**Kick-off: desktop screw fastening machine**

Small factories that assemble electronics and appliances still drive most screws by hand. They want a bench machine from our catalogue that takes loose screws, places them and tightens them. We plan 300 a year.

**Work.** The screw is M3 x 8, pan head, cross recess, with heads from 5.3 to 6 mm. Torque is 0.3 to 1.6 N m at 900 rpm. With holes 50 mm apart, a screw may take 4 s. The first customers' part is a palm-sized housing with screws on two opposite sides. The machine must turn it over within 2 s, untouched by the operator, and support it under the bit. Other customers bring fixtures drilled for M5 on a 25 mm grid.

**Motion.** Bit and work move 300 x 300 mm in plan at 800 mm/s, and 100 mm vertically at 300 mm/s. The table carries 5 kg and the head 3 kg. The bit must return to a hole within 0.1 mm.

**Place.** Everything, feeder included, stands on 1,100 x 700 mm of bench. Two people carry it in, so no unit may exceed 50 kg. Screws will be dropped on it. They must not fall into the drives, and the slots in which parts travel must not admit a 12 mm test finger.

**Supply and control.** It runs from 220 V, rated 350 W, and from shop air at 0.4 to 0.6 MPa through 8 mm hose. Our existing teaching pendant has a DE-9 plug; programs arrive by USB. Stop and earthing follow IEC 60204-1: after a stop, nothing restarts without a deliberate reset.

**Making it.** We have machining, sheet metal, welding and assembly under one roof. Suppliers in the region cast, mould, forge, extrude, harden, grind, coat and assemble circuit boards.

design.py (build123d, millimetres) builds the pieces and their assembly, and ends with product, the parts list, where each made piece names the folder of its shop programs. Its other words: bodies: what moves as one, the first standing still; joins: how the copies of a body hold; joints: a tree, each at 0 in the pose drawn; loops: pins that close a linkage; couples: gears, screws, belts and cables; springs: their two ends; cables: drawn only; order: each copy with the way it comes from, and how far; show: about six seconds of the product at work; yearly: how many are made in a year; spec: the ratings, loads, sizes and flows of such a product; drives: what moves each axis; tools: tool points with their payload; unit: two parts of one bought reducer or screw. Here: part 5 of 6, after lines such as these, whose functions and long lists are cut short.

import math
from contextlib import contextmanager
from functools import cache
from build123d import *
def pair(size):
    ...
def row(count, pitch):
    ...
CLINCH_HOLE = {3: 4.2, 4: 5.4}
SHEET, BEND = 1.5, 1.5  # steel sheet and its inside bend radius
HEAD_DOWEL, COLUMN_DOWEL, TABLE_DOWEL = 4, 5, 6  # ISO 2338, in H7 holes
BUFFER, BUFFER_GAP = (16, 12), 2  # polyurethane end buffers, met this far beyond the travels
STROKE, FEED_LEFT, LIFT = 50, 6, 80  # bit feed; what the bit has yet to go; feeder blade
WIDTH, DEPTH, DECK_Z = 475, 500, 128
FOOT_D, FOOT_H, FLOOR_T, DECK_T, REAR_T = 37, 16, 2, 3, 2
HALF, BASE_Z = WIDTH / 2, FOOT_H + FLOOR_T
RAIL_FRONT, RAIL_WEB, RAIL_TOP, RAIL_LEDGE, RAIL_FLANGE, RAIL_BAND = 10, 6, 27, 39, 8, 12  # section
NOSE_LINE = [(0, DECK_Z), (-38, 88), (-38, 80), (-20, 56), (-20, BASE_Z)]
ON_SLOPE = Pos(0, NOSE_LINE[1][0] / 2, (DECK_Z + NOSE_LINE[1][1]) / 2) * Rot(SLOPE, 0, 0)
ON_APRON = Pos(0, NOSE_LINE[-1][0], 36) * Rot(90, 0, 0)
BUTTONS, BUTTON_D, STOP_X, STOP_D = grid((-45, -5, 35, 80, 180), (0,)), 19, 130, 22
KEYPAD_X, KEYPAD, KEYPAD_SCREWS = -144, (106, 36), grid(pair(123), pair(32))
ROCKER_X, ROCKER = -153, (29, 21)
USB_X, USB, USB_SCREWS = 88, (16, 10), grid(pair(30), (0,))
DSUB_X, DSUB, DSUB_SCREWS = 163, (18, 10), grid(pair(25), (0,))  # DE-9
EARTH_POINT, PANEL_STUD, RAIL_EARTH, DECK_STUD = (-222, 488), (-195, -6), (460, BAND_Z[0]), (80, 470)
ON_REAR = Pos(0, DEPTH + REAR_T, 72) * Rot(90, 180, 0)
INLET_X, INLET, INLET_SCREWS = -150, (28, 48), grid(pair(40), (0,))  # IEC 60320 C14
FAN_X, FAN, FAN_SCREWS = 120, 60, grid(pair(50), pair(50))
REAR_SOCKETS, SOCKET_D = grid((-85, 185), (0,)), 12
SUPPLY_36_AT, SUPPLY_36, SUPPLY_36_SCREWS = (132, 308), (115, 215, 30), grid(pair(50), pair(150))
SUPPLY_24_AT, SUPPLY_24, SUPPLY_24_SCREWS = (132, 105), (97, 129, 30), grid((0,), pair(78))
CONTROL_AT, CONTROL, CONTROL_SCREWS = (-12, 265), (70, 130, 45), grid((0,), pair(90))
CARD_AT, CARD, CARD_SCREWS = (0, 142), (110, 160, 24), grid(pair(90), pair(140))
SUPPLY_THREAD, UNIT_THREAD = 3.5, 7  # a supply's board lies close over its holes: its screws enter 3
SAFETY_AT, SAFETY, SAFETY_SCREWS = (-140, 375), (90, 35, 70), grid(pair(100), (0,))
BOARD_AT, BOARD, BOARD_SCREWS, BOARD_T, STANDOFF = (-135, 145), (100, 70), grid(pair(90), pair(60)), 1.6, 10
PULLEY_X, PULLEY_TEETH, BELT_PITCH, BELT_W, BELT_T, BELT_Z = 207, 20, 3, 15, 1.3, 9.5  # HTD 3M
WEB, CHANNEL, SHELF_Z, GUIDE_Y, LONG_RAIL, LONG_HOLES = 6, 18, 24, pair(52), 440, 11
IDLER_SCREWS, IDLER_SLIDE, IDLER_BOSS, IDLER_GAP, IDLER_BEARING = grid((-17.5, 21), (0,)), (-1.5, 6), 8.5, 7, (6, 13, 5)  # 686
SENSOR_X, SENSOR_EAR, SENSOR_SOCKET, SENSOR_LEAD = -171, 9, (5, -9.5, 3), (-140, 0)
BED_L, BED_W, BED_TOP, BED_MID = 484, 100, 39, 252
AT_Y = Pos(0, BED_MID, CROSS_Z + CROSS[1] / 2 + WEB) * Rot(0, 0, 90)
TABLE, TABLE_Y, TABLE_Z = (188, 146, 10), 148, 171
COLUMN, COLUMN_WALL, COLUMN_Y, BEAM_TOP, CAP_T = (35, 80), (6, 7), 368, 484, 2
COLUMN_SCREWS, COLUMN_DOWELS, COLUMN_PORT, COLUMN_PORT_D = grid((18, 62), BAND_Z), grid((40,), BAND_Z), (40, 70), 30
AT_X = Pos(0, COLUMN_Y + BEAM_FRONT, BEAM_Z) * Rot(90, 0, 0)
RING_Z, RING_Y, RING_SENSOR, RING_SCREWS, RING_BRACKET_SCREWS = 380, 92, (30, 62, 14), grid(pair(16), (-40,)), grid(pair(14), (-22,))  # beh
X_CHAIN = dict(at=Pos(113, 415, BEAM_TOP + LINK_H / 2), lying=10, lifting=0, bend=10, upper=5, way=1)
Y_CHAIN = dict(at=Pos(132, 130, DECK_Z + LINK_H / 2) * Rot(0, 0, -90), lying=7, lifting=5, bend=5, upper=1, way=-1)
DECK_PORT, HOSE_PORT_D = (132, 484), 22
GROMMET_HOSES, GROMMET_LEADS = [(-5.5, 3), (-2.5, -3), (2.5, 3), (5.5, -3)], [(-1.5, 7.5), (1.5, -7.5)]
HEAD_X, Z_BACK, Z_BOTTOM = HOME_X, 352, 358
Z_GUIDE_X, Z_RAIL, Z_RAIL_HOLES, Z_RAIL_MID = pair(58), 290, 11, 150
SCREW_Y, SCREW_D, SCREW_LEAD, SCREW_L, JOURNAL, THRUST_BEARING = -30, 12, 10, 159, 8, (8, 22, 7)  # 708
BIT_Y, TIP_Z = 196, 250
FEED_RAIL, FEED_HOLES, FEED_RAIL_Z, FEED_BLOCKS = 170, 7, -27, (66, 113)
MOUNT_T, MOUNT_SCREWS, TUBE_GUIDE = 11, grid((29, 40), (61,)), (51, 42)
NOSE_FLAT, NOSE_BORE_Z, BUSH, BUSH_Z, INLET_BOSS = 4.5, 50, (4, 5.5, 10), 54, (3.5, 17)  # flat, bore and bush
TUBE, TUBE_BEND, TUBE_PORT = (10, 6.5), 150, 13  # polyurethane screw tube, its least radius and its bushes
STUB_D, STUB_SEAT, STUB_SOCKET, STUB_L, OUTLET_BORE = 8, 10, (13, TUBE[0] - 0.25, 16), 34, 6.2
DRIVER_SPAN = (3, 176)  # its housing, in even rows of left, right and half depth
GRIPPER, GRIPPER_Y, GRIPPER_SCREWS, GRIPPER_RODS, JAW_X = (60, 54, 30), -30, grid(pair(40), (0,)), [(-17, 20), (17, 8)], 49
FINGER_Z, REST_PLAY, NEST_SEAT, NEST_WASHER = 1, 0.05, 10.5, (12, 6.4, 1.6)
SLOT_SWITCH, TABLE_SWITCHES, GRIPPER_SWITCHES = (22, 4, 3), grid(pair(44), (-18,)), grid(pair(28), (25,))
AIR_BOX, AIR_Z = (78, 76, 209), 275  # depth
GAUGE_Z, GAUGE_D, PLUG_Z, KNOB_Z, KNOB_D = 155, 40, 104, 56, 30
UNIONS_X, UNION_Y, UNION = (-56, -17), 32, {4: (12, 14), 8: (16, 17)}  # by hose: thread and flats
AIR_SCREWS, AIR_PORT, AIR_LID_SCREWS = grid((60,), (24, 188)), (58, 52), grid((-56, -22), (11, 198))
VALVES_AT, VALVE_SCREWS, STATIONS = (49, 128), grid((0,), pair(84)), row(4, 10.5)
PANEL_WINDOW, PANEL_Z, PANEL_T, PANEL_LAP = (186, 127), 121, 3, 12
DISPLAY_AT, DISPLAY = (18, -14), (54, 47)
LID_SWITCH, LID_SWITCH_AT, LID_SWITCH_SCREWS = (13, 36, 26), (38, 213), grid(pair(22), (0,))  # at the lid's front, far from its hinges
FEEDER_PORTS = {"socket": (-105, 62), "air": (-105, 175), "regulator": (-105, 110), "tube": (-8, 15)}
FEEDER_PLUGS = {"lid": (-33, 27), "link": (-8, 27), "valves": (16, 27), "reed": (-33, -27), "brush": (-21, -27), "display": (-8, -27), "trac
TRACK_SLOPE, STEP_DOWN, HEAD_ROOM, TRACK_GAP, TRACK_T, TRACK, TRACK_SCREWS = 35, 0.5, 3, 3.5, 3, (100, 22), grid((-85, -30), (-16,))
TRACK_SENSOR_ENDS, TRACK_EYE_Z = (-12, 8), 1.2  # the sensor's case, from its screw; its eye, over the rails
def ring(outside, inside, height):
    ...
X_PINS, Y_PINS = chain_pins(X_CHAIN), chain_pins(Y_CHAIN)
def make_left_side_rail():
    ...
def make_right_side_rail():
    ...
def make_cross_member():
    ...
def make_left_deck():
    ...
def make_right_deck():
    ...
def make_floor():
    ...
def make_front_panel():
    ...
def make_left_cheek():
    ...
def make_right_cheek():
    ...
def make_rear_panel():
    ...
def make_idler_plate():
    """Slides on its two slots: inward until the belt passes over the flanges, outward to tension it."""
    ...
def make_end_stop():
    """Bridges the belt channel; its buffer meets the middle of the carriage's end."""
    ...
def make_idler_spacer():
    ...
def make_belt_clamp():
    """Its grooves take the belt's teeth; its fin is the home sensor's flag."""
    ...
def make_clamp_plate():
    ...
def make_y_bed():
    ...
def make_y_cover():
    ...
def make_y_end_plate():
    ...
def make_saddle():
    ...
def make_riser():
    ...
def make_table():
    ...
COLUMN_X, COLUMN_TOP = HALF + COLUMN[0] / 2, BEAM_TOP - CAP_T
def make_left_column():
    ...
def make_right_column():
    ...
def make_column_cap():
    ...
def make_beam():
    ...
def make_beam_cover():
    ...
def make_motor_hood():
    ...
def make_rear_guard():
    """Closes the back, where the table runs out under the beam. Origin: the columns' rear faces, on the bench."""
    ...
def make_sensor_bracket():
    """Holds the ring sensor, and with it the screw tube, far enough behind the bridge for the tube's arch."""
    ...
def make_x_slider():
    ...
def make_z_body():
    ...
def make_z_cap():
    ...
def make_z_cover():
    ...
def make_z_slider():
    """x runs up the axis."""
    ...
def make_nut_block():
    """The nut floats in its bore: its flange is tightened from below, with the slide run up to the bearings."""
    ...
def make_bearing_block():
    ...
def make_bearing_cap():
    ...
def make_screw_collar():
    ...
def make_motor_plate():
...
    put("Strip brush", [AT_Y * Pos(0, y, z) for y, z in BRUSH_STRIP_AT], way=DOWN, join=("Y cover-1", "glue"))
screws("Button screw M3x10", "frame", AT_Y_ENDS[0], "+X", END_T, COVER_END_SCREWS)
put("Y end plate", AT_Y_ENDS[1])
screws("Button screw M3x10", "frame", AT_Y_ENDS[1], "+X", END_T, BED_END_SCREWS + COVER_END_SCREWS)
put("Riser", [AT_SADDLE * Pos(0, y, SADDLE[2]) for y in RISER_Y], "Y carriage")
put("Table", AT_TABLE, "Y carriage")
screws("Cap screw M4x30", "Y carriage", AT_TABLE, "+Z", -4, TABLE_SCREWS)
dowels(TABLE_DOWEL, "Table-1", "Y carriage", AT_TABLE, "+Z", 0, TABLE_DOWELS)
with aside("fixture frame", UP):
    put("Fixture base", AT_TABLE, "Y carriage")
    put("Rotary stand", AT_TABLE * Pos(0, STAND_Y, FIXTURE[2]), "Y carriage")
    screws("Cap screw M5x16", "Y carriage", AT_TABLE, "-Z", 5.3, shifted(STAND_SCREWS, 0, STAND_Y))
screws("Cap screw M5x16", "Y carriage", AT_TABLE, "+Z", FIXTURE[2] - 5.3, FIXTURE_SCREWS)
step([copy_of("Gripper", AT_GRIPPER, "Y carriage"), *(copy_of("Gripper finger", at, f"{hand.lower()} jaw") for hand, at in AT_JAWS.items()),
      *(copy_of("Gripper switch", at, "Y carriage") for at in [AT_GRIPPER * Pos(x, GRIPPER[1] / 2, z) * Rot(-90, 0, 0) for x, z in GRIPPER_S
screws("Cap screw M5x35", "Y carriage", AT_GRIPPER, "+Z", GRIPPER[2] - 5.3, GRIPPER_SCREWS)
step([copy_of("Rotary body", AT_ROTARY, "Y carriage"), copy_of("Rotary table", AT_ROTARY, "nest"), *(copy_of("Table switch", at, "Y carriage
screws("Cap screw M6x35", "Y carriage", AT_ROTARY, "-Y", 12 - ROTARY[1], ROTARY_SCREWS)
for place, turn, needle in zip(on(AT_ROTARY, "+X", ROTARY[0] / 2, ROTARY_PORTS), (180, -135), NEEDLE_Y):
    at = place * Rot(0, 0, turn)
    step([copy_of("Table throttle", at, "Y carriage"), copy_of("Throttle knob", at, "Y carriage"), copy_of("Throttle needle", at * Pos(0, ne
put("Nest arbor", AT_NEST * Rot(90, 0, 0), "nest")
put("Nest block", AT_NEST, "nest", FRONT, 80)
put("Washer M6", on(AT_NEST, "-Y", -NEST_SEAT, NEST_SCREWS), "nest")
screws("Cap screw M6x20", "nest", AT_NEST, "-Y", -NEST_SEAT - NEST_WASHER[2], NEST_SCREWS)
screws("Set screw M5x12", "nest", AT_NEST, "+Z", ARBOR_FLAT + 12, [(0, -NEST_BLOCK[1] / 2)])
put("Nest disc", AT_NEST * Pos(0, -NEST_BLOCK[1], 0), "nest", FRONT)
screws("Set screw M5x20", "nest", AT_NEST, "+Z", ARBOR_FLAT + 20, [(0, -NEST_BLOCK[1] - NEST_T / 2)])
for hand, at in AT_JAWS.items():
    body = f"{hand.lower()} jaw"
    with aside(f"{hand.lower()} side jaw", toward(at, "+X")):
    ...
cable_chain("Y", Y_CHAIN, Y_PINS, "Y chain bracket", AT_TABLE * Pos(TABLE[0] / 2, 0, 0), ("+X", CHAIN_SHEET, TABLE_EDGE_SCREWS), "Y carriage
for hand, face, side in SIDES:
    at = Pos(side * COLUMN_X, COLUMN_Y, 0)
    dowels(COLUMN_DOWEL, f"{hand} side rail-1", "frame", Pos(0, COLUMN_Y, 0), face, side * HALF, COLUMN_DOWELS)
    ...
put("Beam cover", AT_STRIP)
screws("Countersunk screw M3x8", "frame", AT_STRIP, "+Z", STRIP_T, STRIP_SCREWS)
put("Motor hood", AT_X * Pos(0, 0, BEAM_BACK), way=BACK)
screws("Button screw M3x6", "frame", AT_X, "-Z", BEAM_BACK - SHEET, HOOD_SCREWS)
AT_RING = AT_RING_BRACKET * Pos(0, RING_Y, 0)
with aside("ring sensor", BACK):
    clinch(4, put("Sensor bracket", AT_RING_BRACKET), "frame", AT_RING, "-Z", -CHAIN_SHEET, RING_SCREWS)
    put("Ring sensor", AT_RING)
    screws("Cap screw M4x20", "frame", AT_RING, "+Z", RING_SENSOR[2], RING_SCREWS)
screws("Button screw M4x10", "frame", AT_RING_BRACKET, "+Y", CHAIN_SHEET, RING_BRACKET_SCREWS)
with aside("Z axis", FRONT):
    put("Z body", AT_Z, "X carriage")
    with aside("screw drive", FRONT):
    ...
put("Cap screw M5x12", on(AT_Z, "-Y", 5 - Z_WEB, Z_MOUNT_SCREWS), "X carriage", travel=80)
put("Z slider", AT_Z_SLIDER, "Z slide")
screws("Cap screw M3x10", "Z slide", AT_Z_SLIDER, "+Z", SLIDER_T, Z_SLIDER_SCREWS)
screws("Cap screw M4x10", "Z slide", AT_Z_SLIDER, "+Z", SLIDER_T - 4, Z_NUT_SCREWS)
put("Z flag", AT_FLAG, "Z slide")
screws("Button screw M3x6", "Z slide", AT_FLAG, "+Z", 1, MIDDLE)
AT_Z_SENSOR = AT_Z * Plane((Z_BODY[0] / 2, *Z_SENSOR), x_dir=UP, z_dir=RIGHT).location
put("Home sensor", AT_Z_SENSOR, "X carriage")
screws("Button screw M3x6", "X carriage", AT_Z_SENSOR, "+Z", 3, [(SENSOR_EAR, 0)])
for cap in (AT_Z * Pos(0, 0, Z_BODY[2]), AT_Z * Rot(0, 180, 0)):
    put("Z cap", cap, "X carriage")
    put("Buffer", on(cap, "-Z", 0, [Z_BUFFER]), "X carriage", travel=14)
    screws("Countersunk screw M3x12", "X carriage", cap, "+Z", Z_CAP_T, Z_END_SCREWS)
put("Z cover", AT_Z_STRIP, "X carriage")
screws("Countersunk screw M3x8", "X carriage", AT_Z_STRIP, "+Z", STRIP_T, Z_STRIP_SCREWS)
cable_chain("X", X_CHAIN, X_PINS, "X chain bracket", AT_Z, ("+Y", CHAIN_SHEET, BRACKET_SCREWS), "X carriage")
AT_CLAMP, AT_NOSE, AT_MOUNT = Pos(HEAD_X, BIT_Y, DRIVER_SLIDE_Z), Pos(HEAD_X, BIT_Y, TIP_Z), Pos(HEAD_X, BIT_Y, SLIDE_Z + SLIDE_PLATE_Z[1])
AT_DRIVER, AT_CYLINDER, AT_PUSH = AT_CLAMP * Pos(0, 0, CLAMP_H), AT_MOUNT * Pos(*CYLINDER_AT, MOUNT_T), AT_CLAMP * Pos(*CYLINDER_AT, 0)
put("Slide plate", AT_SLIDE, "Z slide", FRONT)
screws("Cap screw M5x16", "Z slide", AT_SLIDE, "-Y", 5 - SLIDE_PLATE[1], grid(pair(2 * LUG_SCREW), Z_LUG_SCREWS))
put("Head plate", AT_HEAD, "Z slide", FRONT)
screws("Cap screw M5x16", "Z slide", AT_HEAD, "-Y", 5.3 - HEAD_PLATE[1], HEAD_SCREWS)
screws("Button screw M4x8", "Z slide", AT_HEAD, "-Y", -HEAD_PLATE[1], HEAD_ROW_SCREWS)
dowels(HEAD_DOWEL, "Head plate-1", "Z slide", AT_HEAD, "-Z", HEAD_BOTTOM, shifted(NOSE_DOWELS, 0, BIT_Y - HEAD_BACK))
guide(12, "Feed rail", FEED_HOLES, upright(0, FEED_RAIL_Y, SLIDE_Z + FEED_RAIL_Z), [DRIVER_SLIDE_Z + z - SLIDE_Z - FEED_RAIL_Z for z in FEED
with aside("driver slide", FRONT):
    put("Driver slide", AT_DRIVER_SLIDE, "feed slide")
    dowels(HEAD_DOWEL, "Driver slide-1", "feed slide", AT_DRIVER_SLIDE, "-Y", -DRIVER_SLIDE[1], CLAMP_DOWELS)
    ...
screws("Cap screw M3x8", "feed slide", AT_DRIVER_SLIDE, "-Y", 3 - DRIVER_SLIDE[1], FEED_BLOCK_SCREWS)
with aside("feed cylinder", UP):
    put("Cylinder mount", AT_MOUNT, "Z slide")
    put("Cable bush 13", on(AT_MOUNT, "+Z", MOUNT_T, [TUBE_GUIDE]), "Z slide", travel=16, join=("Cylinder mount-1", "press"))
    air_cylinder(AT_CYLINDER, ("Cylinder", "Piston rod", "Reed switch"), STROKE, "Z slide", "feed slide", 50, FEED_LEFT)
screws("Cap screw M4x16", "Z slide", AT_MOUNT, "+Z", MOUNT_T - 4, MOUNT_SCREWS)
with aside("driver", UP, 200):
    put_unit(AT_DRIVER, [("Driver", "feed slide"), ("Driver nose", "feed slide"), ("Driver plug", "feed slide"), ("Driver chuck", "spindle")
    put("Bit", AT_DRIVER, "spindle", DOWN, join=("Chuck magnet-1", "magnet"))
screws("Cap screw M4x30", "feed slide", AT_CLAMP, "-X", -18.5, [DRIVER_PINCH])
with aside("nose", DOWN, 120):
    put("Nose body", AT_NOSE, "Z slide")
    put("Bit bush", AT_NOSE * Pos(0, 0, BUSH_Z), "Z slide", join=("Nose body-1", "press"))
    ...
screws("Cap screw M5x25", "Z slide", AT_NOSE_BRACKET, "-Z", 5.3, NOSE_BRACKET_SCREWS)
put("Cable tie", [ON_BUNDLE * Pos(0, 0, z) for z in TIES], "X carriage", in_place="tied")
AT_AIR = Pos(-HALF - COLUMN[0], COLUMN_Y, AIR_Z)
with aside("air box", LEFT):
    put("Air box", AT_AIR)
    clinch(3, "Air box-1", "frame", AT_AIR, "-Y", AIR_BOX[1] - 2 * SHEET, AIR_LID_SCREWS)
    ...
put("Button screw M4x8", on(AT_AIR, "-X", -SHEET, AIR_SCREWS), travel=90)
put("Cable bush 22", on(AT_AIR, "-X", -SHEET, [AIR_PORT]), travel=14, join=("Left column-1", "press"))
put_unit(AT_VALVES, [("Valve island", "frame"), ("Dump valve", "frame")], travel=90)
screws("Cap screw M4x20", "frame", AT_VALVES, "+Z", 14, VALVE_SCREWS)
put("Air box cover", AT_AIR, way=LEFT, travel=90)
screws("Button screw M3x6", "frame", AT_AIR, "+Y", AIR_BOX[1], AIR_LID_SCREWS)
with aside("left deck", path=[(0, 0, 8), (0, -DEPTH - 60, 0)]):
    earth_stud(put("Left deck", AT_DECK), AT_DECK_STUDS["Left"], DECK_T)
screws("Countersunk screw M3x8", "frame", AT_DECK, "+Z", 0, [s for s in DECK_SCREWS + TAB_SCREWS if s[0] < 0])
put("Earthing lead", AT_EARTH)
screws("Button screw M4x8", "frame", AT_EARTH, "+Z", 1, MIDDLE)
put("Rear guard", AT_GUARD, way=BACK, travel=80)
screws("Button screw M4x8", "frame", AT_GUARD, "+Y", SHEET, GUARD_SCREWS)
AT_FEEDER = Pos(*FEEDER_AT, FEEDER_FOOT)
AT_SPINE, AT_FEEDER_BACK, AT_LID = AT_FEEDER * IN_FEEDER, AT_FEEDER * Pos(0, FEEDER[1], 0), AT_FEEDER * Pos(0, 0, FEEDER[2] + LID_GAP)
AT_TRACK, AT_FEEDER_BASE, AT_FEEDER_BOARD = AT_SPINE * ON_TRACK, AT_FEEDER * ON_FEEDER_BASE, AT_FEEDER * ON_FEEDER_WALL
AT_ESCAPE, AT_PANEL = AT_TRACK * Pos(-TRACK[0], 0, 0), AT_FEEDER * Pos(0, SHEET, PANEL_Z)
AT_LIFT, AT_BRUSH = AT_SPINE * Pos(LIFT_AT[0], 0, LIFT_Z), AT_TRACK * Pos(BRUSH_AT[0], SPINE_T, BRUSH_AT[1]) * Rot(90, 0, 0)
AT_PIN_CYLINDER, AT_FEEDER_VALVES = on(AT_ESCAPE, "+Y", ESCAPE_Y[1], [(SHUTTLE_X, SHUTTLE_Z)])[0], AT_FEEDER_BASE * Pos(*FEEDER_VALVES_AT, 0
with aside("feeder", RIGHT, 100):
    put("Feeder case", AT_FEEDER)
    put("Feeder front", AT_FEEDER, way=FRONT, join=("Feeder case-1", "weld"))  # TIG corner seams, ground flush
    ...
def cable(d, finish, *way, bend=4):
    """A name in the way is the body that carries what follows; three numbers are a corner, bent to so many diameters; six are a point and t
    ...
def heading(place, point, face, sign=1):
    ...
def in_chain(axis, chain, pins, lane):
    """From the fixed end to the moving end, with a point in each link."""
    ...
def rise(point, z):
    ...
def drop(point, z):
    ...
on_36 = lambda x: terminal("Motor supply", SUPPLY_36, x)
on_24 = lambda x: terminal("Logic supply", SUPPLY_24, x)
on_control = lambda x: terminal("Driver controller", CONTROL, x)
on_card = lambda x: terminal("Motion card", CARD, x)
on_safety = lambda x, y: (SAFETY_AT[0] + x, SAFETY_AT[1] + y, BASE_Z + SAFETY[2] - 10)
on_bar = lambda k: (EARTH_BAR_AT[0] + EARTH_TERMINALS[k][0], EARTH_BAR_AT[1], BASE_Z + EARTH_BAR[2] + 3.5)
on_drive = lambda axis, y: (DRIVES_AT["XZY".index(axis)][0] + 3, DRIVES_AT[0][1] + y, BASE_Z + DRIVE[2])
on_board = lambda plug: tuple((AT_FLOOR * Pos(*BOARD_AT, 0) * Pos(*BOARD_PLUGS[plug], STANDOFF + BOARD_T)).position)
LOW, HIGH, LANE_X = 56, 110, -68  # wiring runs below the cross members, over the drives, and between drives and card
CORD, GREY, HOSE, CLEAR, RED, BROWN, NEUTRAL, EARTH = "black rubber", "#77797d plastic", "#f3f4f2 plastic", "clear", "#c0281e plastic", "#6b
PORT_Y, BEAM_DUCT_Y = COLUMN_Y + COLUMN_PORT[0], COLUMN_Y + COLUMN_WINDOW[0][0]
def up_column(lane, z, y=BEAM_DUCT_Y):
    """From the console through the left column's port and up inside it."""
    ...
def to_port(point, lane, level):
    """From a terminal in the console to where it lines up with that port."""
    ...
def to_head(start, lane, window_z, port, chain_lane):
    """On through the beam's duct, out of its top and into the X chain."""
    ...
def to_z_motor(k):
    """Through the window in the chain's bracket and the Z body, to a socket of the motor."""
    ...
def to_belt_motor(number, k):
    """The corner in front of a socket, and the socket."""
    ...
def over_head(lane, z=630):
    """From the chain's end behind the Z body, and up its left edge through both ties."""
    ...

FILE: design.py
def mains(finish, k):
    """One core: fused inlet, switch and the 24 V supply; then the safety relay, where a bridge joins the inputs of two contacts: a late one for the 36 V supply, and a prompt one for the driver's controller."""
    back, front, side = DEPTH + REAR_T - 48, NOSE_LINE[-1][0] + 22, 200 + 4 * k
    switched = [(ROCKER_X + 6, front, 31 + 10 * k), (ROCKER_X + 6, 34 + 4 * k, 31 + 10 * k), (90, 34 + 4 * k, LOW)]
    into, out_of, lane = on_safety(40, 6 * k - 12), on_safety(31, 6 * k + 6), 4 * k - 60
    return [cable(2.8, finish, (-INLET_X + 8 * k, back, 66), (-INLET_X + 8 * k, 430, 62), (side, 395, 62), (side, 50 + 4 * k, 62), (ROCKER_X - 6, 50 + 4 * k, 48), (ROCKER_X - 6, 22, 31 + 10 * k), (ROCKER_X - 6, front, 31 + 10 * k)),
            cable(2.8, finish, *switched, (160 + 9 * k, 60, LOW), *drop(on_24(28 + 9 * k), LOW)),
            cable(2.8, finish, *rise(on_24(31 + 9 * k), LOW), (72 + 4 * k, 200, LOW), (72 + 4 * k, 312 + 4 * k, LOW), (lane, 312 + 4 * k, LOW), (lane, into[1], LOW), (lane, into[1], 102), *drop(into, 102)),
            cable(2.8, finish, *rise(out_of, 98), (lane, out_of[1], 98), (lane, out_of[1], LOW), (130, out_of[1], LOW), *drop(on_36(31 + 9 * k), LOW)),
            cable(2.8, finish, *rise(on_safety(40, 6 * k + 6), 106), (-70, 350, 106 + 3 * k), *drop(on_control(18 + 8 * k), 106 + 3 * k))]


def earth(k, z, *way):
    return cable(2.8, EARTH, *rise(on_bar(k), z), *way)


def to_stud(at, out=30, end=10):
    return [heading(at, (0, 0, out), "-Z")[:3], heading(at, (0, 0, end), "-Z")]


def card_to_panel(x, end, way):
    return cable(3, GREY, *rise(on_card(x), LOW), (x - 45, 66, LOW), (end[0], 48, LOW + 4), tuple(Vector(end) + Vector(way) * 18), end)


def behind_slope(x, depth):
    return tuple((ON_SLOPE * Pos(x, 0, -depth)).position)


def through_deck(hole, lane):
    """Straight up through the deck's grommet, and along the Y chain."""
    x, y = DECK_PORT[0] + hole[0], DECK_PORT[1] + hole[1]
    return [(DECK_PORT[0] + lane[0], 432, 103), (x, y, 102), (x, y, DECK_Z + 2, *UP), (x, y - 16, DECK_Z + 18, *FRONT), *in_chain("Y", Y_CHAIN, Y_PINS, lane)[1:]]


def fixture_hose(k, *end):
    """From a valve in the air box, down the column and under the Y bed."""
    a, b, y = row(2, 4.6)[k % 2], row(2, 4.6)[k // 2], row(4, 4.5)[k]
    port, lane = (COLUMN_Y + AIR_PORT[0] + a, AIR_Z + AIR_PORT[1] + b), (y, 7.5)
    return cable(4, CLEAR, (-300 + b, port[0], AIR_Z + VALVES_AT[1] - 35), (-300 + b, *port), *up_column(lane, port[1], port[0])[::-1], (85 + y, PORT_Y + y, COLUMN_PORT[1] + lane[1]),
                 *through_deck(GROMMET_HOSES[k], (y, 0)), *end)


def fixture_lead(k, switch, *way):
    """From the motion card to a pair of the fixture's switches."""
    return [cable(2.5, GREY, *rise(on_card(24 + 3 * k), LOW - 5), (-60 + 3 * k, 208, LOW - 5), (58 + 3 * k, 208, LOW - 5), (58 + 3 * k, 400, LOW), *through_deck(GROMMET_LEADS[k], (row(2, 5)[k], 4.6)),
                  (126, 234 + 3 * k, 200), *way, *to_stud(PLACES[switch][1] * Pos(6, 0, 0), 16, 0)),
            cable(2.5, GREY, "Y carriage", *(heading(at, (x, 0, -1.4), "+X") for at, x in zip(PLACES[switch], pair(SLOT_SWITCH[0])[::-1])))]


def throttle_port(k, piece="Throttle"):
    return heading(PLACES[piece][k], (0, 10, 8) if piece == "Throttle" else (0, ELBOW[1], 10), "+Y", -1)


def feed_hose(name, union_x, arch, lane, *end):
    return cable(4, HOSE, (union_x, COLUMN_Y + UNION_Y, AIR_Z + AIR_BOX[2], *UP), *arch, *in_chain("X", X_CHAIN, X_PINS, lane), *over_head(name), *end)

def feeder_hose(station, y, corner, *end):
    return cable(4, HOSE, *in_drive(AT_FEEDER_VALVES, (STATIONS[station], y, 40), (STATIONS[station], y, 70)), *in_drive(AT_FEEDER, corner), *end)


def to_throttle(k):
    return [heading(PLACES["Throttle"][k], (0, 46, 8), "-Y")[:3], throttle_port(k)]


def from_feeder_board(plug, out, *corners):
    return in_drive(AT_FEEDER_BOARD, *[(*FEEDER_PLUGS[plug], STANDOFF + BOARD_T + z) for z in (0, out)]) + in_drive(AT_FEEDER, *corners)


def in_drive(at, *points):
    return [tuple((at * Pos(*p)).position) for p in points]


SENSOR_WAY = [(SENSOR_X + SENSOR_SOCKET[0] - 6, *SENSOR_SOCKET[1:]), (SENSOR_X + 14, SENSOR_SOCKET[1], 3.5), (SENSOR_LEAD[0] - 7, -1.5, 4), (SENSOR_LEAD[0] + 11, 0, -14)]
AIR_X, AIR_Y, VALVE_FACE = AT_AIR.position.X, COLUMN_Y + UNION_Y, AT_AIR.position.X - SHEET - 40
FEEDER_BACK, SOCKET_Y, SOCKET_Z = AT_FEEDER_BACK.position.Y, DEPTH + REAR_T, ON_REAR.position.Z
FEEDER_X, FEEDER_Z = ({name: tuple(place.position)[k] for name, place in AT_FEEDER_PORTS.items()} for k in (0, 2))
FEED_VALVE_Y, OUTLET_STUB, NOSE_STUB = COLUMN_Y + VALVES_AT[0] + STATIONS[1], PLACES["Outlet stub"][0], PLACES["Tube stub"][0]
OUTLET_RUN = (OUTLET_STUB.position.Z - FEEDER_Z["tube"]) / math.cos(math.radians(TRACK_SLOPE))
CABLES = [
    # Mains and earth
    *mains(BROWN, 0), *mains(NEUTRAL, 1),
    earth(5, 82, (on_bar(5)[0], DEPTH + REAR_T - 48, 82)),
    earth(6, 52, *drop(on_36(49), 52)),
    earth(7, 46, (198, 425, 46), (198, 185, 52), *drop(on_24(19), 52)),
    earth(4, 46, (208, 424, 42), (208, 26, 46), (120, 26, 50), (PANEL_STUD[0], 26, 52), *drop((*PANEL_STUD, BASE_Z + 10), 48)),
    earth(2, AT_REAR_STUD.position.Z, *to_stud(AT_REAR_STUD)),
    earth(8, RAIL_EARTH[1] + 2, *to_stud(AT_RAIL_EARTHS[1], 30, 2.7)),
    earth(0, 44, (60, 421, 44), (-170, 421, 40), *to_stud(AT_RAIL_EARTHS[0], 30, 2.7)),
    earth(3, 80, *to_stud(AT_DECK_STUDS["Right"])),
    earth(1, 50, (60, 425, 50), (-55, 425, 50), (-70, 440, 80), *to_stud(AT_DECK_STUDS["Left"])),  # with slack, to be undone when the deck is raised
    # 36 V to the drives, and 24 V
    cable(5, RED, *rise(on_36(-40), LOW + 6), (66, 380, LOW + 6), (66, 215, LOW + 6), (-58, 215, LOW + 6), (-58, 215, HIGH), *drop(on_drive("Y", -40), HIGH)),
    cable(4, RED, *rise(on_drive("Y", -34), HIGH - 5), *drop(on_drive("Z", -34), HIGH - 5)),
    cable(4, RED, *rise(on_drive("Z", -40), HIGH - 5), *drop(on_drive("X", -40), HIGH - 5)),
    cable(4, RED, *rise(on_24(-36), LOW + 6), *drop(on_board("supply"), LOW + 6)),
    cable(4, RED, *rise(on_24(-26), LOW), *drop(on_card(-4), LOW)),
    cable(2.5, CORD, *rise(on_board("aux"), LOW), (-212, 150, LOW), (-212, 380, LOW - 8), (-FAN_X - 28, 455, 46), (-FAN_X - 28, DEPTH - 15, 46)),
    # The safety relay: both contacts of the stop button, reset, and its supply and contact on the interface board
    *[cable(d, CORD, *rise(on_safety(-38, y), z), (x, SAFETY_AT[1] - 30, z), (x, front, z), (-120, front, LOW + 8), (button, front, LOW + 8), behind_slope(button, deep + 25), behind_slope(button, deep))
      for d, y, x, z, front, button, deep in ((4, 0, -199, 104, 59, STOP_X, 42), (3, 10, -204, 108, 54, BUTTONS[-1][0], 30))],
    cable(4, RED, *rise(on_safety(-38, -10), 100), (-194, 330, 100), (-194, 195, 100), *drop(on_board("safety"), 90)),
    # Controls
    *[cable(3, GREY, *rise(on_card(40 + 4 * k), LOW), (LANE_X, 232 + 4 * k, LOW + 14), (LANE_X, 232 + 4 * k, HIGH + 4), *drop(on_drive(axis, -14 + 4 * k), HIGH + 4)) for k, axis in enumerate("YZX")],
    cable(5, GREY, *rise(on_card(-10), LOW), *drop(on_board("control"), LOW)),
    cable(3, GREY, *rise(on_card(52), LOW + 4), *drop(on_control(-14), LOW + 4)),
    cable(3, CORD, *rise(on_board("driver"), LOW + 11), (LANE_X + 6, on_board("driver")[1], LOW + 11), (LANE_X + 6, 205, LOW + 11), *drop(on_control(-31), LOW + 11)),
    card_to_panel(-40, behind_slope(KEYPAD_X, SHEET + 12), toward(ON_SLOPE, "-Z")),
    *[card_to_panel(4 * k - 36, behind_slope(x, 30), toward(ON_SLOPE, "-Z")) for k, (x, _) in enumerate(BUTTONS[:-1])],
    card_to_panel(-20, tuple((ON_APRON * Pos(USB_X, 0, -28)).position), BACK), card_to_panel(-16, tuple((ON_APRON * Pos(DSUB_X, 0, -SHEET - 7)).position), BACK),
    # Y motor, encoder and home sensor
    *[cable(d, CORD, *rise(on_drive("Y", y), HIGH), (x, 350, HIGH), (x, BED_MID + PULLEY_X, HIGH), (x, *to_belt_motor(0, k)[0][1:]), to_belt_motor(0, k)[1]) for k, (d, y, x) in enumerate(((5, 38, -88), (4, 24, -95)))],
    cable(2.5, GREY, *in_drive(AT_Y, *SENSOR_WAY), *drop(on_card(2), 80)),
    # X motor, encoder and home sensor; the ring sensor
    *[cable(d, CORD, *to_port(on_drive("X", y), lane, HIGH), *up_column(lane, z), (to_belt_motor(1, k)[0][0], BEAM_DUCT_Y, z), *to_belt_motor(1, k)) for k, (d, y, lane, z) in enumerate(((5, 38, (-5.5, -3), 418), (4, 24, (-10.5, -2), 424)))],
    cable(2.5, GREY, *to_port(on_card(6), (-7, -9), LOW), *up_column((-7, -9), 413.5), *in_drive(AT_X, (SENSOR_LEAD[0] - 25, -22, -13), (SENSOR_LEAD[0] + 32, -22, -13), (SENSOR_LEAD[0] + 32, 0, -14), *SENSOR_WAY[::-1])),
    cable(2.5, GREY, *to_port(on_card(10), (-10.5, 3), LOW), *up_column((-10.5, 3), 410), (160, BEAM_DUCT_Y, 410), (160, 462, 410), (166, 462, RING_Z + 7), (COLUMN_X, 462, RING_Z + 7),
          heading(AT_RING, (0, RING_SENSOR[0] / 2 - RING_SENSOR[1] - 2, RING_SENSOR[2] / 2), "+Y")[:3]),
    # Z motor, brake, encoder and home sensor; the feed cylinder's reed switches; the driver's cord
    cable(5, CORD, *to_head(to_port(on_drive("Z", 38), (0, -3), HIGH), (0, -3), 430, (-2, 4), (7, -3.2)), *to_z_motor(0)),
    cable(2.5, CORD, *to_head(to_port(on_board("output"), (-3, -9), LOW), (-3, -9), 447, (4, 4), (5, 1.5)), *to_z_motor(1)),
    cable(4, CORD, *to_head(to_port(on_drive("Z", 24), (5, -3), HIGH), (5, -3), 436, (-2, -3), (1, 3)), *to_z_motor(2)),
    cable(2.5, CORD, *to_head(to_port(on_card(14), (1, -9), LOW), (1, -9), 451, (4, 0), (8.3, 1.5)), (-86, 400, 640), (-86, 335, 636), *in_drive(AT_Z_SENSOR, *[(x, *SENSOR_SOCKET[1:]) for x in (30, SENSOR_SOCKET[0] - 6)])),
    cable(2.5, HOSE, *to_head(to_port(on_card(18), (5, -9), LOW), (5, -9), 455, (4, -4), (6, 5.3)), *over_head("reed lead"), (-224, 338, 740, 0.25, -0.8, 0.5),
          "Z slide", (-160, 262, 734, 0.7, -0.55, -0.45), heading(PLACES["Reed switch"][1], (0, 13, 10), "-Z")),
    cable(6, CORD, *to_head([*rise(on_control(-22), 67), (-70, PORT_Y + 10.5, 67)], (10.5, -3), 442, (-9, 0), (0, -2.7)), *over_head("cord", 600),
          "Z slide", (-204, 285, 738, 0.35, -1, 0), "feed slide", (-152, 200, 668, 0.25, -0.2, -1), heading(AT_DRIVER, (0, 0, DRIVER_SPAN[1] + 57), "-Z")),
    *[cable(2.5, CORD, body, heading(PLACES[piece][0], (0, 13, 10), "+Z"), heading(PLACES[piece][1], (0, 13, -10), "+Z")) for piece, body in (("Reed switch", "Z slide"), ("Lift switch", "frame"))],
    # The switches of nest and jaws
    *fixture_lead(0, "Table switch", (76, 224, 187), (76, 180, 200)), *fixture_lead(1, "Gripper switch", (80, 228, 187), (64, 158, 200)),
    # Valves in the air box
    cable(4, GREY, *rise(on_board("valves"), LOW - 6), (-220, 135, LOW - 6), (-220, 440, LOW - 6), (-REAR_SOCKETS[1][0], 462, SOCKET_Z), (-REAR_SOCKETS[1][0], SOCKET_Y - 10, SOCKET_Z)),
    cable(6, CORD, (-REAR_SOCKETS[1][0], SOCKET_Y + 27, SOCKET_Z), (-REAR_SOCKETS[1][0], SOCKET_Y + 60, SOCKET_Z), (-262, SOCKET_Y + 60, SOCKET_Z), (-282, 460, 120), (-286, 415, 190), (AIR_X + UNIONS_X[1], AIR_Y, AIR_Z - 27, *UP)),
    cable(3, CORD, (AIR_X + UNIONS_X[1], AIR_Y, AIR_Z + 10, *UP), (AIR_X - 8, AIR_Y - 6, AIR_Z + 34, *UP), (AIR_X - 8, AIR_Y - 20, AIR_Z + 85), (AIR_X - 28, AIR_Y - 20, AIR_Z + 115), (AIR_X - 28, COLUMN_Y + VALVES_AT[0] - 20.75, AIR_Z + 115)),
    # Air: inlet, regulator, gauge, valves
    cable(8, HOSE, *rise((AIR_X + UNIONS_X[0], AIR_Y, AIR_Z), AIR_Z + KNOB_Z - 20)),
    cable(4, HOSE, *rise((AIR_X + AIR_MID, COLUMN_Y + 12, AIR_Z + KNOB_Z + 20), AIR_Z + GAUGE_Z - GAUGE_D / 2)),
    cable(4, HOSE, *rise((VALVE_FACE - 15, AIR_Y + 2, AIR_Z + KNOB_Z + 20), AIR_Z + 105), (VALVE_FACE, AIR_Y + 2, AIR_Z + 105)),
    cable(4, HOSE, (VALVE_FACE, FEED_VALVE_Y, AIR_Z + 140, *LEFT), (AIR_X + UNIONS_X[0] - 1, FEED_VALVE_Y, AIR_Z + 156, *UP), (AIR_X + UNIONS_X[0], AIR_Y, AIR_Z + AIR_BOX[2] - 14, *UP)),
    cable(4, HOSE, (AIR_X + UNIONS_X[1], FEED_VALVE_Y, AIR_Z + VALVES_AT[1] + 35, *UP), (AIR_X + UNIONS_X[1], AIR_Y, AIR_Z + AIR_BOX[2] - 14, *UP)),
    feed_hose("upper hose", AIR_X + UNIONS_X[0], [(-316, 401, 527, 0.7, 0, 0.8), (-272, 403, 544, *RIGHT), (-212, 406, 516, 1, 0, -0.8)], (-7.7, 4.8),
              (-220, 338, 746, 0.25, -0.75, 0.5), "Z slide", (-165, 245, 743, 0.65, -0.7, -0.3), (-104, 184, 701, 0.5, -0.2, -0.85), throttle_port(1)),
    feed_hose("lower hose", AIR_X + UNIONS_X[1], [(-279, 403, 524, 0.7, 0, 0.8), (-248, 407, 535, *RIGHT), (-207, 411, 513, 1, 0, -0.8)], (-3.4, 4.8),
              (-225, 341, 751, 0.25, -0.75, 0.5), "Z slide", (-168, 240, 737, 0.6, -0.7, -0.4), (-109, 178, 680, 0.35, -0.15, -0.9), (-96, 178, 622, *DOWN), throttle_port(0)),
    fixture_hose(0, (122, 238, 210), (70, 228, 196), (68.5, 175, 196), throttle_port(0, "Table throttle")),
    fixture_hose(1, (127, 246, 208), (74, 236, 200), (70, 212, 231), throttle_port(1, "Table throttle")),
    *[fixture_hose(k, (130 + k, 240 + 5 * k, 204), (58 + 5 * k, 236 + 4 * k, 191), (58 + 5 * k, 164 + 2 * k, 191), (60 - 18 * k, 164 + 2 * k, 191), (60 - 18 * k, TABLE_Y + GRIPPER_Y + GRIPPER[1] / 2, 191)) for k in (2, 3)],
    # Feeder: its cable, and the screws' tube from the escapement to the nose
    cable(5, GREY, *rise(on_board("link"), LOW + 6), (62, 119, LOW - 4), (62, 380, LOW - 10), (-REAR_SOCKETS[0][0], 425, LOW + 6), (-REAR_SOCKETS[0][0], 465, SOCKET_Z), (-REAR_SOCKETS[0][0], SOCKET_Y - 10, SOCKET_Z)),
    cable(6, CORD, (-REAR_SOCKETS[0][0], SOCKET_Y + 27, SOCKET_Z), (-REAR_SOCKETS[0][0], SOCKET_Y + 62, SOCKET_Z), (200, SOCKET_Y + 62, 3), (FEEDER_X["socket"] + 10, 520, 3), (FEEDER_X["socket"], FEEDER_BACK + 62, FEEDER_Z["socket"]),
          (FEEDER_X["socket"], FEEDER_BACK + 27, FEEDER_Z["socket"])),
    # The tube sits in the sockets of both stubs, its ends countersunk. It rises behind the right column, through the ring sensor, and arches freely to the head
    cable(TUBE[0], CLEAR, heading(OUTLET_STUB, (0, 0, STUB_FLOOR), "+Z"), heading(OUTLET_STUB, (0, 0, STUB_L), "+Z"), heading(OUTLET_STUB, (0, 0, OUTLET_RUN), "+Z")[:3], (FEEDER_X["tube"], FEEDER_BACK, FEEDER_Z["tube"], *BACK),
          (FEEDER_X["tube"], AT_RING.position.Y, FEEDER_Z["tube"]), heading(AT_RING, (0, 0, -100), "+Z")[:3], heading(AT_RING, (0, 0, 0), "+Z"), heading(AT_RING, (0, 0, 50), "+Z"), (187, 482, 645, -0.54, -0.46, 0.7),
          "Z slide", (-61, 269, 690, -0.54, -0.46, -0.7), *(heading(AT_MOUNT, (*TUBE_GUIDE, z), "-Z") for z in (MOUNT_T, 0)), (HEAD_X + 58, BIT_Y + 24, 450, -0.04, -0.3, -1),
          *(heading(NOSE_STUB, (0, 0, z), "-Z") for z in (STUB_L, STUB_FLOOR)), bend=TUBE_BEND / TUBE[0]),
    # Inside the feeder
    cable(5, GREY, *from_feeder_board("link", 30, (-132, 205, 100), (-110, 225, FEEDER_PORTS["socket"][1])), (FEEDER_X["socket"], FEEDER_BACK - 10, FEEDER_Z["socket"])),
    cable(4, GREY, *from_feeder_board("valves", 24, (-124, 108, 110), (-97, 112, 38)), *in_drive(AT_FEEDER_VALVES, (0, 35, 28))),
    cable(2.5, CORD, *from_feeder_board("brush", 28), *to_stud(AT_BRUSH * Rot(180, 0, 0), 72, 50)),
    cable(2.5, GREY, *from_feeder_board("track", 40, (-100, 60, 190)), heading(PLACES["Track sensor"][0], (0, 45, 4), "-Y")[:3], heading(PLACES["Track sensor"][0], (0, TRACK_SENSOR_ENDS[1], 4), "-Y")),
    cable(2.5, GREY, *from_feeder_board("reed", 34), heading(PLACES["Lift switch"][0], (0, 38, 0), "-Y")[:3], heading(PLACES["Lift switch"][0], (0, 15, 0), "-Y")),
    cable(2.5, GREY, *from_feeder_board("lid", 16, (-146, 76, 208), (-146, LID_SWITCH_AT[0] + LID_SWITCH[1] / 2, 208))),
    cable(3, GREY, *from_feeder_board("display", 22, (-128, 30, 107), (DISPLAY_AT[0], 30, 107)), *in_drive(AT_PANEL, (DISPLAY_AT[0], PANEL_T + 10, DISPLAY_AT[1]))),
    cable(8, HOSE, (FEEDER_X["air"], FEEDER_BACK - 14, FEEDER_Z["air"]), *drop((FEEDER_X["air"], FEEDER_BACK - 39, FEEDER_Z["regulator"] + 20), FEEDER_Z["air"])),
    cable(6, HOSE, (FEEDER_X["regulator"] + 14, FEEDER_BACK - 39, FEEDER_Z["regulator"] - 20, *DOWN), heading(AT_FEEDER_VALVES, (STATIONS[0], -30, 40), "-Z")),
    feeder_hose(1, -10, (-100, 196, 115), *to_throttle(2)),
    feeder_hose(1, 10, (-106, 192, 200), *to_throttle(3)),
    feeder_hose(2, 25, (-122, 100, 110), *to_stud(AT_PIN_CYLINDER, 68, 44)),
    feeder_hose(3, 25, (-108, 90, 155), heading(PLACES["Throttle"][4], (0, 80, 8), "-Y")[:3], throttle_port(4)),
]


def copies(piece, part):
    return [place * part for place in PLACES[piece]]


if __name__ == "__main__":
    assembly = Compound(children=[
        PLACES["Left side rail"][0] * make_left_side_rail(),  # Left side rail-1
        *copies("Cross member", make_cross_member()),  # Cross member
        PLACES["Right side rail"][0] * make_right_side_rail(),  # Right side rail-1
        *copies("Countersunk screw M5x16", make_screw("Countersunk", 5, 16)),  # Countersunk screw M5x16
        PLACES["Left cheek"][0] * make_left_cheek(),  # Left cheek-1
        *copies("Countersunk screw M4x12", make_screw("Countersunk", 4, 12)),  # Countersunk screw M4x12
        PLACES["Right cheek"][0] * make_right_cheek(),  # Right cheek-1
        *copies("Toothed washer", ring(8, 4.3, 0.5)),  # Toothed washer
        *copies("Button screw M4x6", make_screw("Button", 4, 6)),  # Button screw M4x6
        *copies("Button screw M4x8", make_screw("Button", 4, 8)),  # Button screw M4x8
        PLACES["Y bed"][0] * make_y_bed(),  # Y bed-1
        *copies("Belt motor", make_belt_motor()),  # Belt motor
        *copies("Belt rotor", make_belt_rotor()),  # Belt rotor
        *copies("Pulley", make_pulley()),  # Pulley
        *copies("Set screw M4x5", make_screw("Set", 4, 5)),  # Set screw M4x5
        *copies("Cap screw M4x12", make_screw("Cap", 4, 12)),  # Cap screw M4x12
        *copies("Idler plate", make_idler_plate()),  # Idler plate
        *copies("Washer M4", ring(9, 4.3, 0.8)),  # Washer M4
        *copies("Idler", make_idler()),  # Idler
        *copies("Idler bearing outer", make_bearing_ring(IDLER_BEARING, True)),  # Idler bearing outer
        *copies("Idler bearing inner", make_bearing_ring(IDLER_BEARING, False)),  # Idler bearing inner
        *copies("Idler spacer", make_idler_spacer()),  # Idler spacer
        *copies("Shim", ring(8, 6.1, 1)),  # Shim
        *copies("Cap screw M6x25", make_screw("Cap", 6, 25)),  # Cap screw M6x25
        *copies("Belt", make_belt()),  # Belt
        *copies("Home sensor", make_home_sensor()),  # Home sensor
        *copies("Button screw M3x8", make_screw("Button", 3, 8)),  # Button screw M3x8
        *copies("Guide rail 15", make_rail(15, LONG_RAIL, LONG_HOLES)),  # Guide rail 15
        *copies("Cap screw M3x12", make_screw("Cap", 3, 12)),  # Cap screw M3x12
        *copies("Guide block 15", make_guide_block(15)),  # Guide block 15
        *copies("End stop", make_end_stop()),  # End stop
        *copies("Cap screw M5x20", make_screw("Cap", 5, 20)),  # Cap screw M5x20
        *copies("Buffer", make_stud_foot(*BUFFER, 4, 6)),  # Buffer
        *copies("Belt clamp", make_belt_clamp()),  # Belt clamp
        *copies("Clamp plate", make_clamp_plate()),  # Clamp plate
        *copies("Cap screw M3x10", make_screw("Cap", 3, 10)),  # Cap screw M3x10
        *copies("Cap screw M5x30", make_screw("Cap", 5, 30)),  # Cap screw M5x30
        PLACES["Front panel"][0] * make_front_panel(),  # Front panel-1
        *copies("Clinch nut M3", make_clinch_nut(3)),  # Clinch nut M3
        *copies("Clinch nut M4", make_clinch_nut(4)),  # Clinch nut M4
        *copies("Earth stud", make_pin(4, 10)),  # Earth stud
        *copies("Earth nut", make_nut(4, 7, 3.2)),  # Earth nut
        PLACES["Keypad"][0] * make_keypad(),  # Keypad-1
        PLACES["Keypad display"][0] * make_keypad_display(),  # Keypad display-1
        *copies("Button screw M3x6", make_screw("Button", 3, 6)),  # Button screw M3x6
        *copies("Push button", make_button()),  # Push button
        *copies("Panel nut M19", make_nut(19, 22, 4)),  # Panel nut M19
        PLACES["Stop switch"][0] * make_stop_switch(),  # Stop switch-1
        PLACES["Stop mushroom"][0] * make_stop_mushroom(),  # Stop mushroom-1
        PLACES["Panel nut M22"][0] * make_nut(22, 27, 4),  # Panel nut M22-1
        PLACES["Mains switch"][0] * make_mains_switch(),  # Mains switch-1
        PLACES["Mains rocker"][0] * make_mains_rocker(),  # Mains rocker-1
        PLACES["USB socket"][0] * make_usb_socket(),  # USB socket-1
        PLACES["Pendant socket"][0] * make_pendant_socket(),  # Pendant socket-1
        PLACES["Floor"][0] * make_floor(),  # Floor-1
        *copies("Standoff", ring(CLINCH_HOLE[3], 3, STANDOFF)),  # Standoff
        PLACES["Motor supply"][0] * make_cased_unit(SUPPLY_36, SUPPLY_36_SCREWS, 4, SUPPLY_THREAD),  # Motor supply-1
        *copies("Cap screw M4x5", make_screw("Cap", 4, 5)),  # Cap screw M4x5
        PLACES["Logic supply"][0] * make_cased_unit(SUPPLY_24, SUPPLY_24_SCREWS, 3, SUPPLY_THREAD),  # Logic supply-1
        *copies("Cap screw M3x5", make_screw("Cap", 3, 5)),  # Cap screw M3x5
        PLACES["Driver controller"][0] * make_cased_unit(CONTROL, CONTROL_SCREWS, 4, UNIT_THREAD),  # Driver controller-1

        PLACES["Motion card"][0] * make_cased_unit(CARD, CARD_SCREWS, 4, UNIT_THREAD),  # Motion card-1
        *copies("Stepper drive", make_stepper_drive()),  # Stepper drive
        PLACES["Safety relay"][0] * make_safety_relay(),  # Safety relay-1
        PLACES["Interface board"][0] * make_interface_board(),  # Interface board-1
        *copies("Bar stud", make_pin(4, 16)),  # Bar stud
        PLACES["Earth bar"][0] * make_earth_bar(),  # Earth bar-1
        *copies("Foot", make_stud_foot(FOOT_D, FOOT_H, 8, 10)),  # Foot
        PLACES["Rear panel"][0] * make_rear_panel(),  # Rear panel-1
        PLACES["Mains inlet"][0] * make_mains_inlet(),  # Mains inlet-1
        PLACES["Fan"][0] * make_fan(),  # Fan-1
        *copies("Button screw M4x10", make_screw("Button", 4, 10)),  # Button screw M4x10
        *copies("Round connector", make_round_connector()),  # Round connector
        *copies("Panel nut M12", make_nut(12, 15, 3)),  # Panel nut M12
        PLACES["Right deck"][0] * make_right_deck(),  # Right deck-1
        PLACES["Deck grommet"][0] * make_grommet(),  # Deck grommet-1
        *copies("Countersunk screw M3x8", make_screw("Countersunk", 3, 8)),  # Countersunk screw M3x8
        PLACES["Saddle"][0] * make_saddle(),  # Saddle-1
        *copies("Cap screw M4x10", make_screw("Cap", 4, 10)),  # Cap screw M4x10
        *copies("Y end plate", make_y_end_plate()),  # Y end plate
        *copies("Button screw M3x10", make_screw("Button", 3, 10)),  # Button screw M3x10
        PLACES["Y cover"][0] * make_y_cover(),  # Y cover-1
        *copies("Strip brush", make_strip_brush()),  # Strip brush
        *copies("Riser", make_riser()),  # Riser
        PLACES["Table"][0] * make_table(),  # Table-1
        *copies("Cap screw M4x30", make_screw("Cap", 4, 30)),  # Cap screw M4x30
        PLACES["Dowel 6"][0] * make_dowel(TABLE_DOWEL),  # Dowel 6-1
        PLACES["Diamond pin 6"][0] * make_diamond_pin(TABLE_DOWEL),  # Diamond pin 6-1
        PLACES["Fixture base"][0] * make_fixture_base(),  # Fixture base-1
        PLACES["Rotary stand"][0] * make_rotary_stand(),  # Rotary stand-1
        *copies("Cap screw M5x16", make_screw("Cap", 5, 16)),  # Cap screw M5x16
        PLACES["Gripper"][0] * make_gripper_body(),  # Gripper-1
        *copies("Gripper finger", make_gripper_finger()),  # Gripper finger
        *copies("Gripper switch", make_slot_switch()),  # Gripper switch
        *copies("Cap screw M5x35", make_screw("Cap", 5, 35)),  # Cap screw M5x35
        PLACES["Rotary body"][0] * make_rotary_body(),  # Rotary body-1
        PLACES["Rotary table"][0] * make_rotary_table(),  # Rotary table-1
        *copies("Table switch", make_slot_switch()),  # Table switch
        *copies("Cap screw M6x35", make_screw("Cap", 6, 35)),  # Cap screw M6x35
        *copies("Table throttle", make_table_throttle()),  # Table throttle
        *copies("Throttle knob", make_throttle_knob()),  # Throttle knob
        *copies("Throttle needle", make_throttle_needle()),  # Throttle needle
        PLACES["Nest arbor"][0] * make_nest_arbor(),  # Nest arbor-1
        PLACES["Nest block"][0] * make_nest_block(),  # Nest block-1
        *copies("Washer M6", ring(*NEST_WASHER)),  # Washer M6
        *copies("Cap screw M6x20", make_screw("Cap", 6, 20)),  # Cap screw M6x20
        PLACES["Set screw M5x12"][0] * make_screw("Set", 5, 12),  # Set screw M5x12-1
        PLACES["Nest disc"][0] * make_nest_disc(),  # Nest disc-1
        PLACES["Set screw M5x20"][0] * make_screw("Set", 5, 20),  # Set screw M5x20-1
        *copies("Side jaw", make_side_jaw()),  # Side jaw
        *copies("Jaw rest", make_jaw_rest()),  # Jaw rest
        *copies("Cap screw M4x16", make_screw("Cap", 4, 16)),  # Cap screw M4x16
        PLACES["Y chain bracket"][0] * make_y_chain_bracket(),  # Y chain bracket-1
        *copies("Chain end", chain_link(True)),  # Chain end
        *copies("Chain link", chain_link(False)),  # Chain link
        *copies("Dowel 5", make_dowel(COLUMN_DOWEL)),  # Dowel 5
        *copies("Diamond pin 5", make_diamond_pin(COLUMN_DOWEL)),  # Diamond pin 5
        PLACES["Left column"][0] * make_left_column(),  # Left column-1
        *copies("Cap screw M6x16", make_screw("Cap", 6, 16)),  # Cap screw M6x16
        PLACES["Cable bush 30"][0] * make_cable_bush(COLUMN_PORT_D, RAIL_WEB + COLUMN_WALL[0]),  # Cable bush 30-1
        PLACES["Beam"][0] * make_beam(),  # Beam-1
        PLACES["X slider"][0] * make_x_slider(),  # X slider-1
        *copies("Column cap", make_column_cap()),  # Column cap
        PLACES["Right column"][0] * make_right_column(),  # Right column-1
        PLACES["Beam cover"][0] * make_beam_cover(),  # Beam cover-1
        PLACES["Motor hood"][0] * make_motor_hood(),  # Motor hood-1
        PLACES["Sensor bracket"][0] * make_sensor_bracket(),  # Sensor bracket-1
        PLACES["Ring sensor"][0] * make_ring_sensor(),  # Ring sensor-1
        *copies("Cap screw M4x20", make_screw("Cap", 4, 20)),  # Cap screw M4x20
        PLACES["Z body"][0] * make_z_body(),  # Z body-1
        PLACES["Ball screw"][0] * make_ball_screw(),  # Ball screw-1
        PLACES["Ball nut"][0] * make_ball_nut(),  # Ball nut-1
        PLACES["Nut block"][0] * make_nut_block(),  # Nut block-1
        *copies("Button screw M4x16", make_screw("Button", 4, 16)),  # Button screw M4x16
        PLACES["Bearing block"][0] * make_bearing_block(),  # Bearing block-1
        *copies("Screw bearing outer", make_bearing_ring(THRUST_BEARING, True)),  # Screw bearing outer
        *copies("Screw bearing inner", make_bearing_ring(THRUST_BEARING, False)),  # Screw bearing inner
        PLACES["Bearing cap"][0] * make_bearing_cap(),  # Bearing cap-1
        *copies("Cap screw M3x8", make_screw("Cap", 3, 8)),  # Cap screw M3x8
        PLACES["Screw collar"][0] * make_screw_collar(),  # Screw collar-1
        PLACES["Lock nut"][0] * make_nut(8, 13, 4),  # Lock nut-1
        PLACES["Z motor"][0] * make_z_motor(),  # Z motor-1
        PLACES["Z rotor"][0] * make_z_rotor(),  # Z rotor-1
        PLACES["Coupling"][0] * make_coupling(),  # Coupling-1
        *copies("Set screw M4x8", make_screw("Set", 4, 8)),  # Set screw M4x8
        PLACES["Motor plate"][0] * make_motor_plate(),  # Motor plate-1
        *copies("Countersunk screw M4x16", make_screw("Countersunk", 4, 16)),  # Countersunk screw M4x16
        *copies("Z rail", make_rail(12, Z_RAIL, Z_RAIL_HOLES)),  # Z rail
        *copies("Guide block 12", make_guide_block(12)),  # Guide block 12
        *copies("Cap screw M5x12", make_screw("Cap", 5, 12)),  # Cap screw M5x12
        PLACES["Z slider"][0] * make_z_slider(),  # Z slider-1
        PLACES["Z flag"][0] * make_z_flag(),  # Z flag-1
        *copies("Z cap", make_z_cap()),  # Z cap
        *copies("Countersunk screw M3x12", make_screw("Countersunk", 3, 12)),  # Countersunk screw M3x12
        PLACES["Z cover"][0] * make_z_cover(),  # Z cover-1
        PLACES["X chain bracket"][0] * make_x_chain_bracket(),  # X chain bracket-1
        PLACES["Slide plate"][0] * make_slide_plate(),  # Slide plate-1
        PLACES["Head plate"][0] * make_head_plate(),  # Head plate-1
        *copies("Dowel 4", make_dowel(HEAD_DOWEL)),  # Dowel 4
        *copies("Diamond pin 4", make_diamond_pin(HEAD_DOWEL)),  # Diamond pin 4
        PLACES["Feed rail"][0] * make_rail(12, FEED_RAIL, FEED_HOLES),  # Feed rail-1
        PLACES["Driver slide"][0] * make_driver_slide(),  # Driver slide-1
        PLACES["Driver clamp"][0] * make_driver_clamp(),  # Driver clamp-1
        PLACES["Push block"][0] * make_push_block(),  # Push block-1
        PLACES["Cushion spring"][0] * make_cushion_spring(),  # Cushion spring-1
        PLACES["Push rod"][0] * make_push_rod(),  # Push rod-1
        *copies("Nut M6", make_nut(6, 10, 5.2)),  # Nut M6
        PLACES["Cylinder mount"][0] * make_cylinder_mount(),  # Cylinder mount-1
        *copies("Cable bush 13", make_cable_bush(TUBE_PORT, MOUNT_T)),  # Cable bush 13
        PLACES["Cylinder"][0] * make_cylinder(STROKE, True),  # Cylinder-1
        PLACES["Piston rod"][0] * make_piston_rod(STROKE),  # Piston rod-1
        *copies("Reed switch", make_reed_switch()),  # Reed switch
        *copies("Nose nut", make_nut(16, 22, 5)),  # Nose nut
        *copies("Throttle", make_throttle()),  # Throttle
        *copies("Throttle collar", make_throttle_collar()),  # Throttle collar
        PLACES["Driver"][0] * make_driver(),  # Driver-1
        PLACES["Driver nose"][0] * make_driver_nose(),  # Driver nose-1
        PLACES["Driver plug"][0] * make_driver_plug(),  # Driver plug-1
        PLACES["Driver chuck"][0] * make_driver_chuck(),  # Driver chuck-1
        PLACES["Chuck magnet"][0] * make_chuck_magnet(),  # Chuck magnet-1
        PLACES["Bit"][0] * make_bit(),  # Bit-1
        PLACES["Nose body"][0] * make_nose_body(),  # Nose body-1
        PLACES["Bit bush"][0] * ring(BUSH[1], BUSH[0] + 0.05, BUSH[2]),  # Bit bush-1
        PLACES["Tube stub"][0] * make_tube_stub(),  # Tube stub-1
        *copies("Jaw spring", make_jaw_spring()),  # Jaw spring
        *copies("Nose jaw", make_nose_jaw()),  # Nose jaw
        *copies("Jaw pin", make_jaw_pin()),  # Jaw pin
        PLACES["Nose bracket"][0] * make_nose_bracket(),  # Nose bracket-1
        PLACES["Stop stud"][0] * make_stud(6, 55),  # Stop stud-1
        *copies("Cap screw M5x25", make_screw("Cap", 5, 25)),  # Cap screw M5x25
        *copies("Cable tie", make_cable_tie()),  # Cable tie
        PLACES["Air box"][0] * make_air_box(),  # Air box-1
        *copies("Union 4", make_union(4)),  # Union 4
        *copies("Union collar 4", make_union_collar(4)),  # Union collar 4
        *copies("Union 8", make_union(8)),  # Union 8
        *copies("Union collar 8", make_union_collar(8)),  # Union collar 8
        *copies("Panel nut M16", make_nut(16, 19, 4)),  # Panel nut M16
        PLACES["Gauge"][0] * make_gauge(),  # Gauge-1
        PLACES["Gauge dial"][0] * make_gauge_dial(),  # Gauge dial-1
        PLACES["Gauge needle"][0] * make_gauge_needle(),  # Gauge needle-1
        PLACES["Gauge ring"][0] * ring(46, GAUGE_D, 4),  # Gauge ring-1
        *copies("Regulator", make_regulator()),  # Regulator
        *copies("Regulator ring", ring(38, KNOB_D, 7)),  # Regulator ring
        PLACES["Blanking plug"][0] * make_blanking_plug(),  # Blanking plug-1
        PLACES["Cable bush 22"][0] * make_cable_bush(HOSE_PORT_D, COLUMN_WALL[0] + SHEET),  # Cable bush 22-1
        PLACES["Valve island"][0] * make_valve_island(),  # Valve island-1
        PLACES["Dump valve"][0] * make_dump_valve(),  # Dump valve-1
        PLACES["Air box cover"][0] * make_air_box_cover(),  # Air box cover-1
        PLACES["Left deck"][0] * make_left_deck(),  # Left deck-1
        PLACES["Earthing lead"][0] * make_earthing_lead(),  # Earthing lead-1
        PLACES["Rear guard"][0] * make_rear_guard(),  # Rear guard-1
        PLACES["Feeder case"][0] * make_feeder_case(),  # Feeder case-1
        PLACES["Feeder front"][0] * make_feeder_front(),  # Feeder front-1
        PLACES["Feeder back"][0] * make_feeder_back(),  # Feeder back-1
        *copies("Feeder foot", make_feeder_foot()),  # Feeder foot
        PLACES["Feeder panel"][0] * make_feeder_panel(),  # Feeder panel-1
        PLACES["Feeder display"][0] * make_feeder_display(),  # Feeder display-1
        PLACES["Feeder board"][0] * make_feeder_board(),  # Feeder board-1
        PLACES["Lid switch"][0] * make_lid_switch(),  # Lid switch-1
        PLACES["Spine"][0] * make_spine(),  # Spine-1
        PLACES["Feeder base"][0] * make_feeder_base(),  # Feeder base-1
        PLACES["Lift mount"][0] * make_lift_mount(),  # Lift mount-1
        PLACES["Lift cylinder"][0] * make_cylinder(LIFT, False),  # Lift cylinder-1
        PLACES["Lift rod"][0] * make_piston_rod(LIFT),  # Lift rod-1
        *copies("Lift switch", make_reed_switch()),  # Lift switch
        PLACES["Lift link"][0] * make_lift_link(),  # Lift link-1
        *copies("Countersunk screw M4x20", make_screw("Countersunk", 4, 20)),  # Countersunk screw M4x20
        PLACES["Blade"][0] * make_blade(),  # Blade-1
        *copies("Countersunk screw M3x16", make_screw("Countersunk", 3, 16)),  # Countersunk screw M3x16
        PLACES["Blade post"][0] * make_blade_post(),  # Blade post-1
        PLACES["Track post"][0] * make_track_post(),  # Track post-1
        PLACES["Blade guide"][0] * make_blade_guide(),  # Blade guide-1
        *copies("Cap screw M4x25", make_screw("Cap", 4, 25)),  # Cap screw M4x25
        *copies("Track rail", make_track_rail()),  # Track rail
        *copies("Track spacer", make_track_spacer()),  # Track spacer
        *copies("Button screw M3x16", make_screw("Button", 3, 16)),  # Button screw M3x16
        PLACES["Brush motor"][0] * make_brush_motor(),  # Brush motor-1
        PLACES["Brush shaft"][0] * make_brush_shaft(),  # Brush shaft-1
        PLACES["Brush"][0] * make_brush(),  # Brush-1
        PLACES["Track cover"][0] * make_track_cover(),  # Track cover-1
        PLACES["Track sensor"][0] * make_track_sensor(),  # Track sensor-1
        PLACES["Cap screw M3x16"][0] * make_screw("Cap", 3, 16),  # Cap screw M3x16-1
        PLACES["Hopper"][0] * make_hopper(),  # Hopper-1
        PLACES["Hopper baffle"][0] * make_hopper_baffle(),  # Hopper baffle-1
        *copies("Button screw M4x20", make_screw("Button", 4, 20)),  # Button screw M4x20
        PLACES["Escapement housing"][0] * make_escapement_housing(),  # Escapement housing-1
        PLACES["Outlet stub"][0] * make_outlet_stub(),  # Outlet stub-1
        PLACES["Escapement slide"][0] * make_escapement_slide(),  # Escapement slide-1
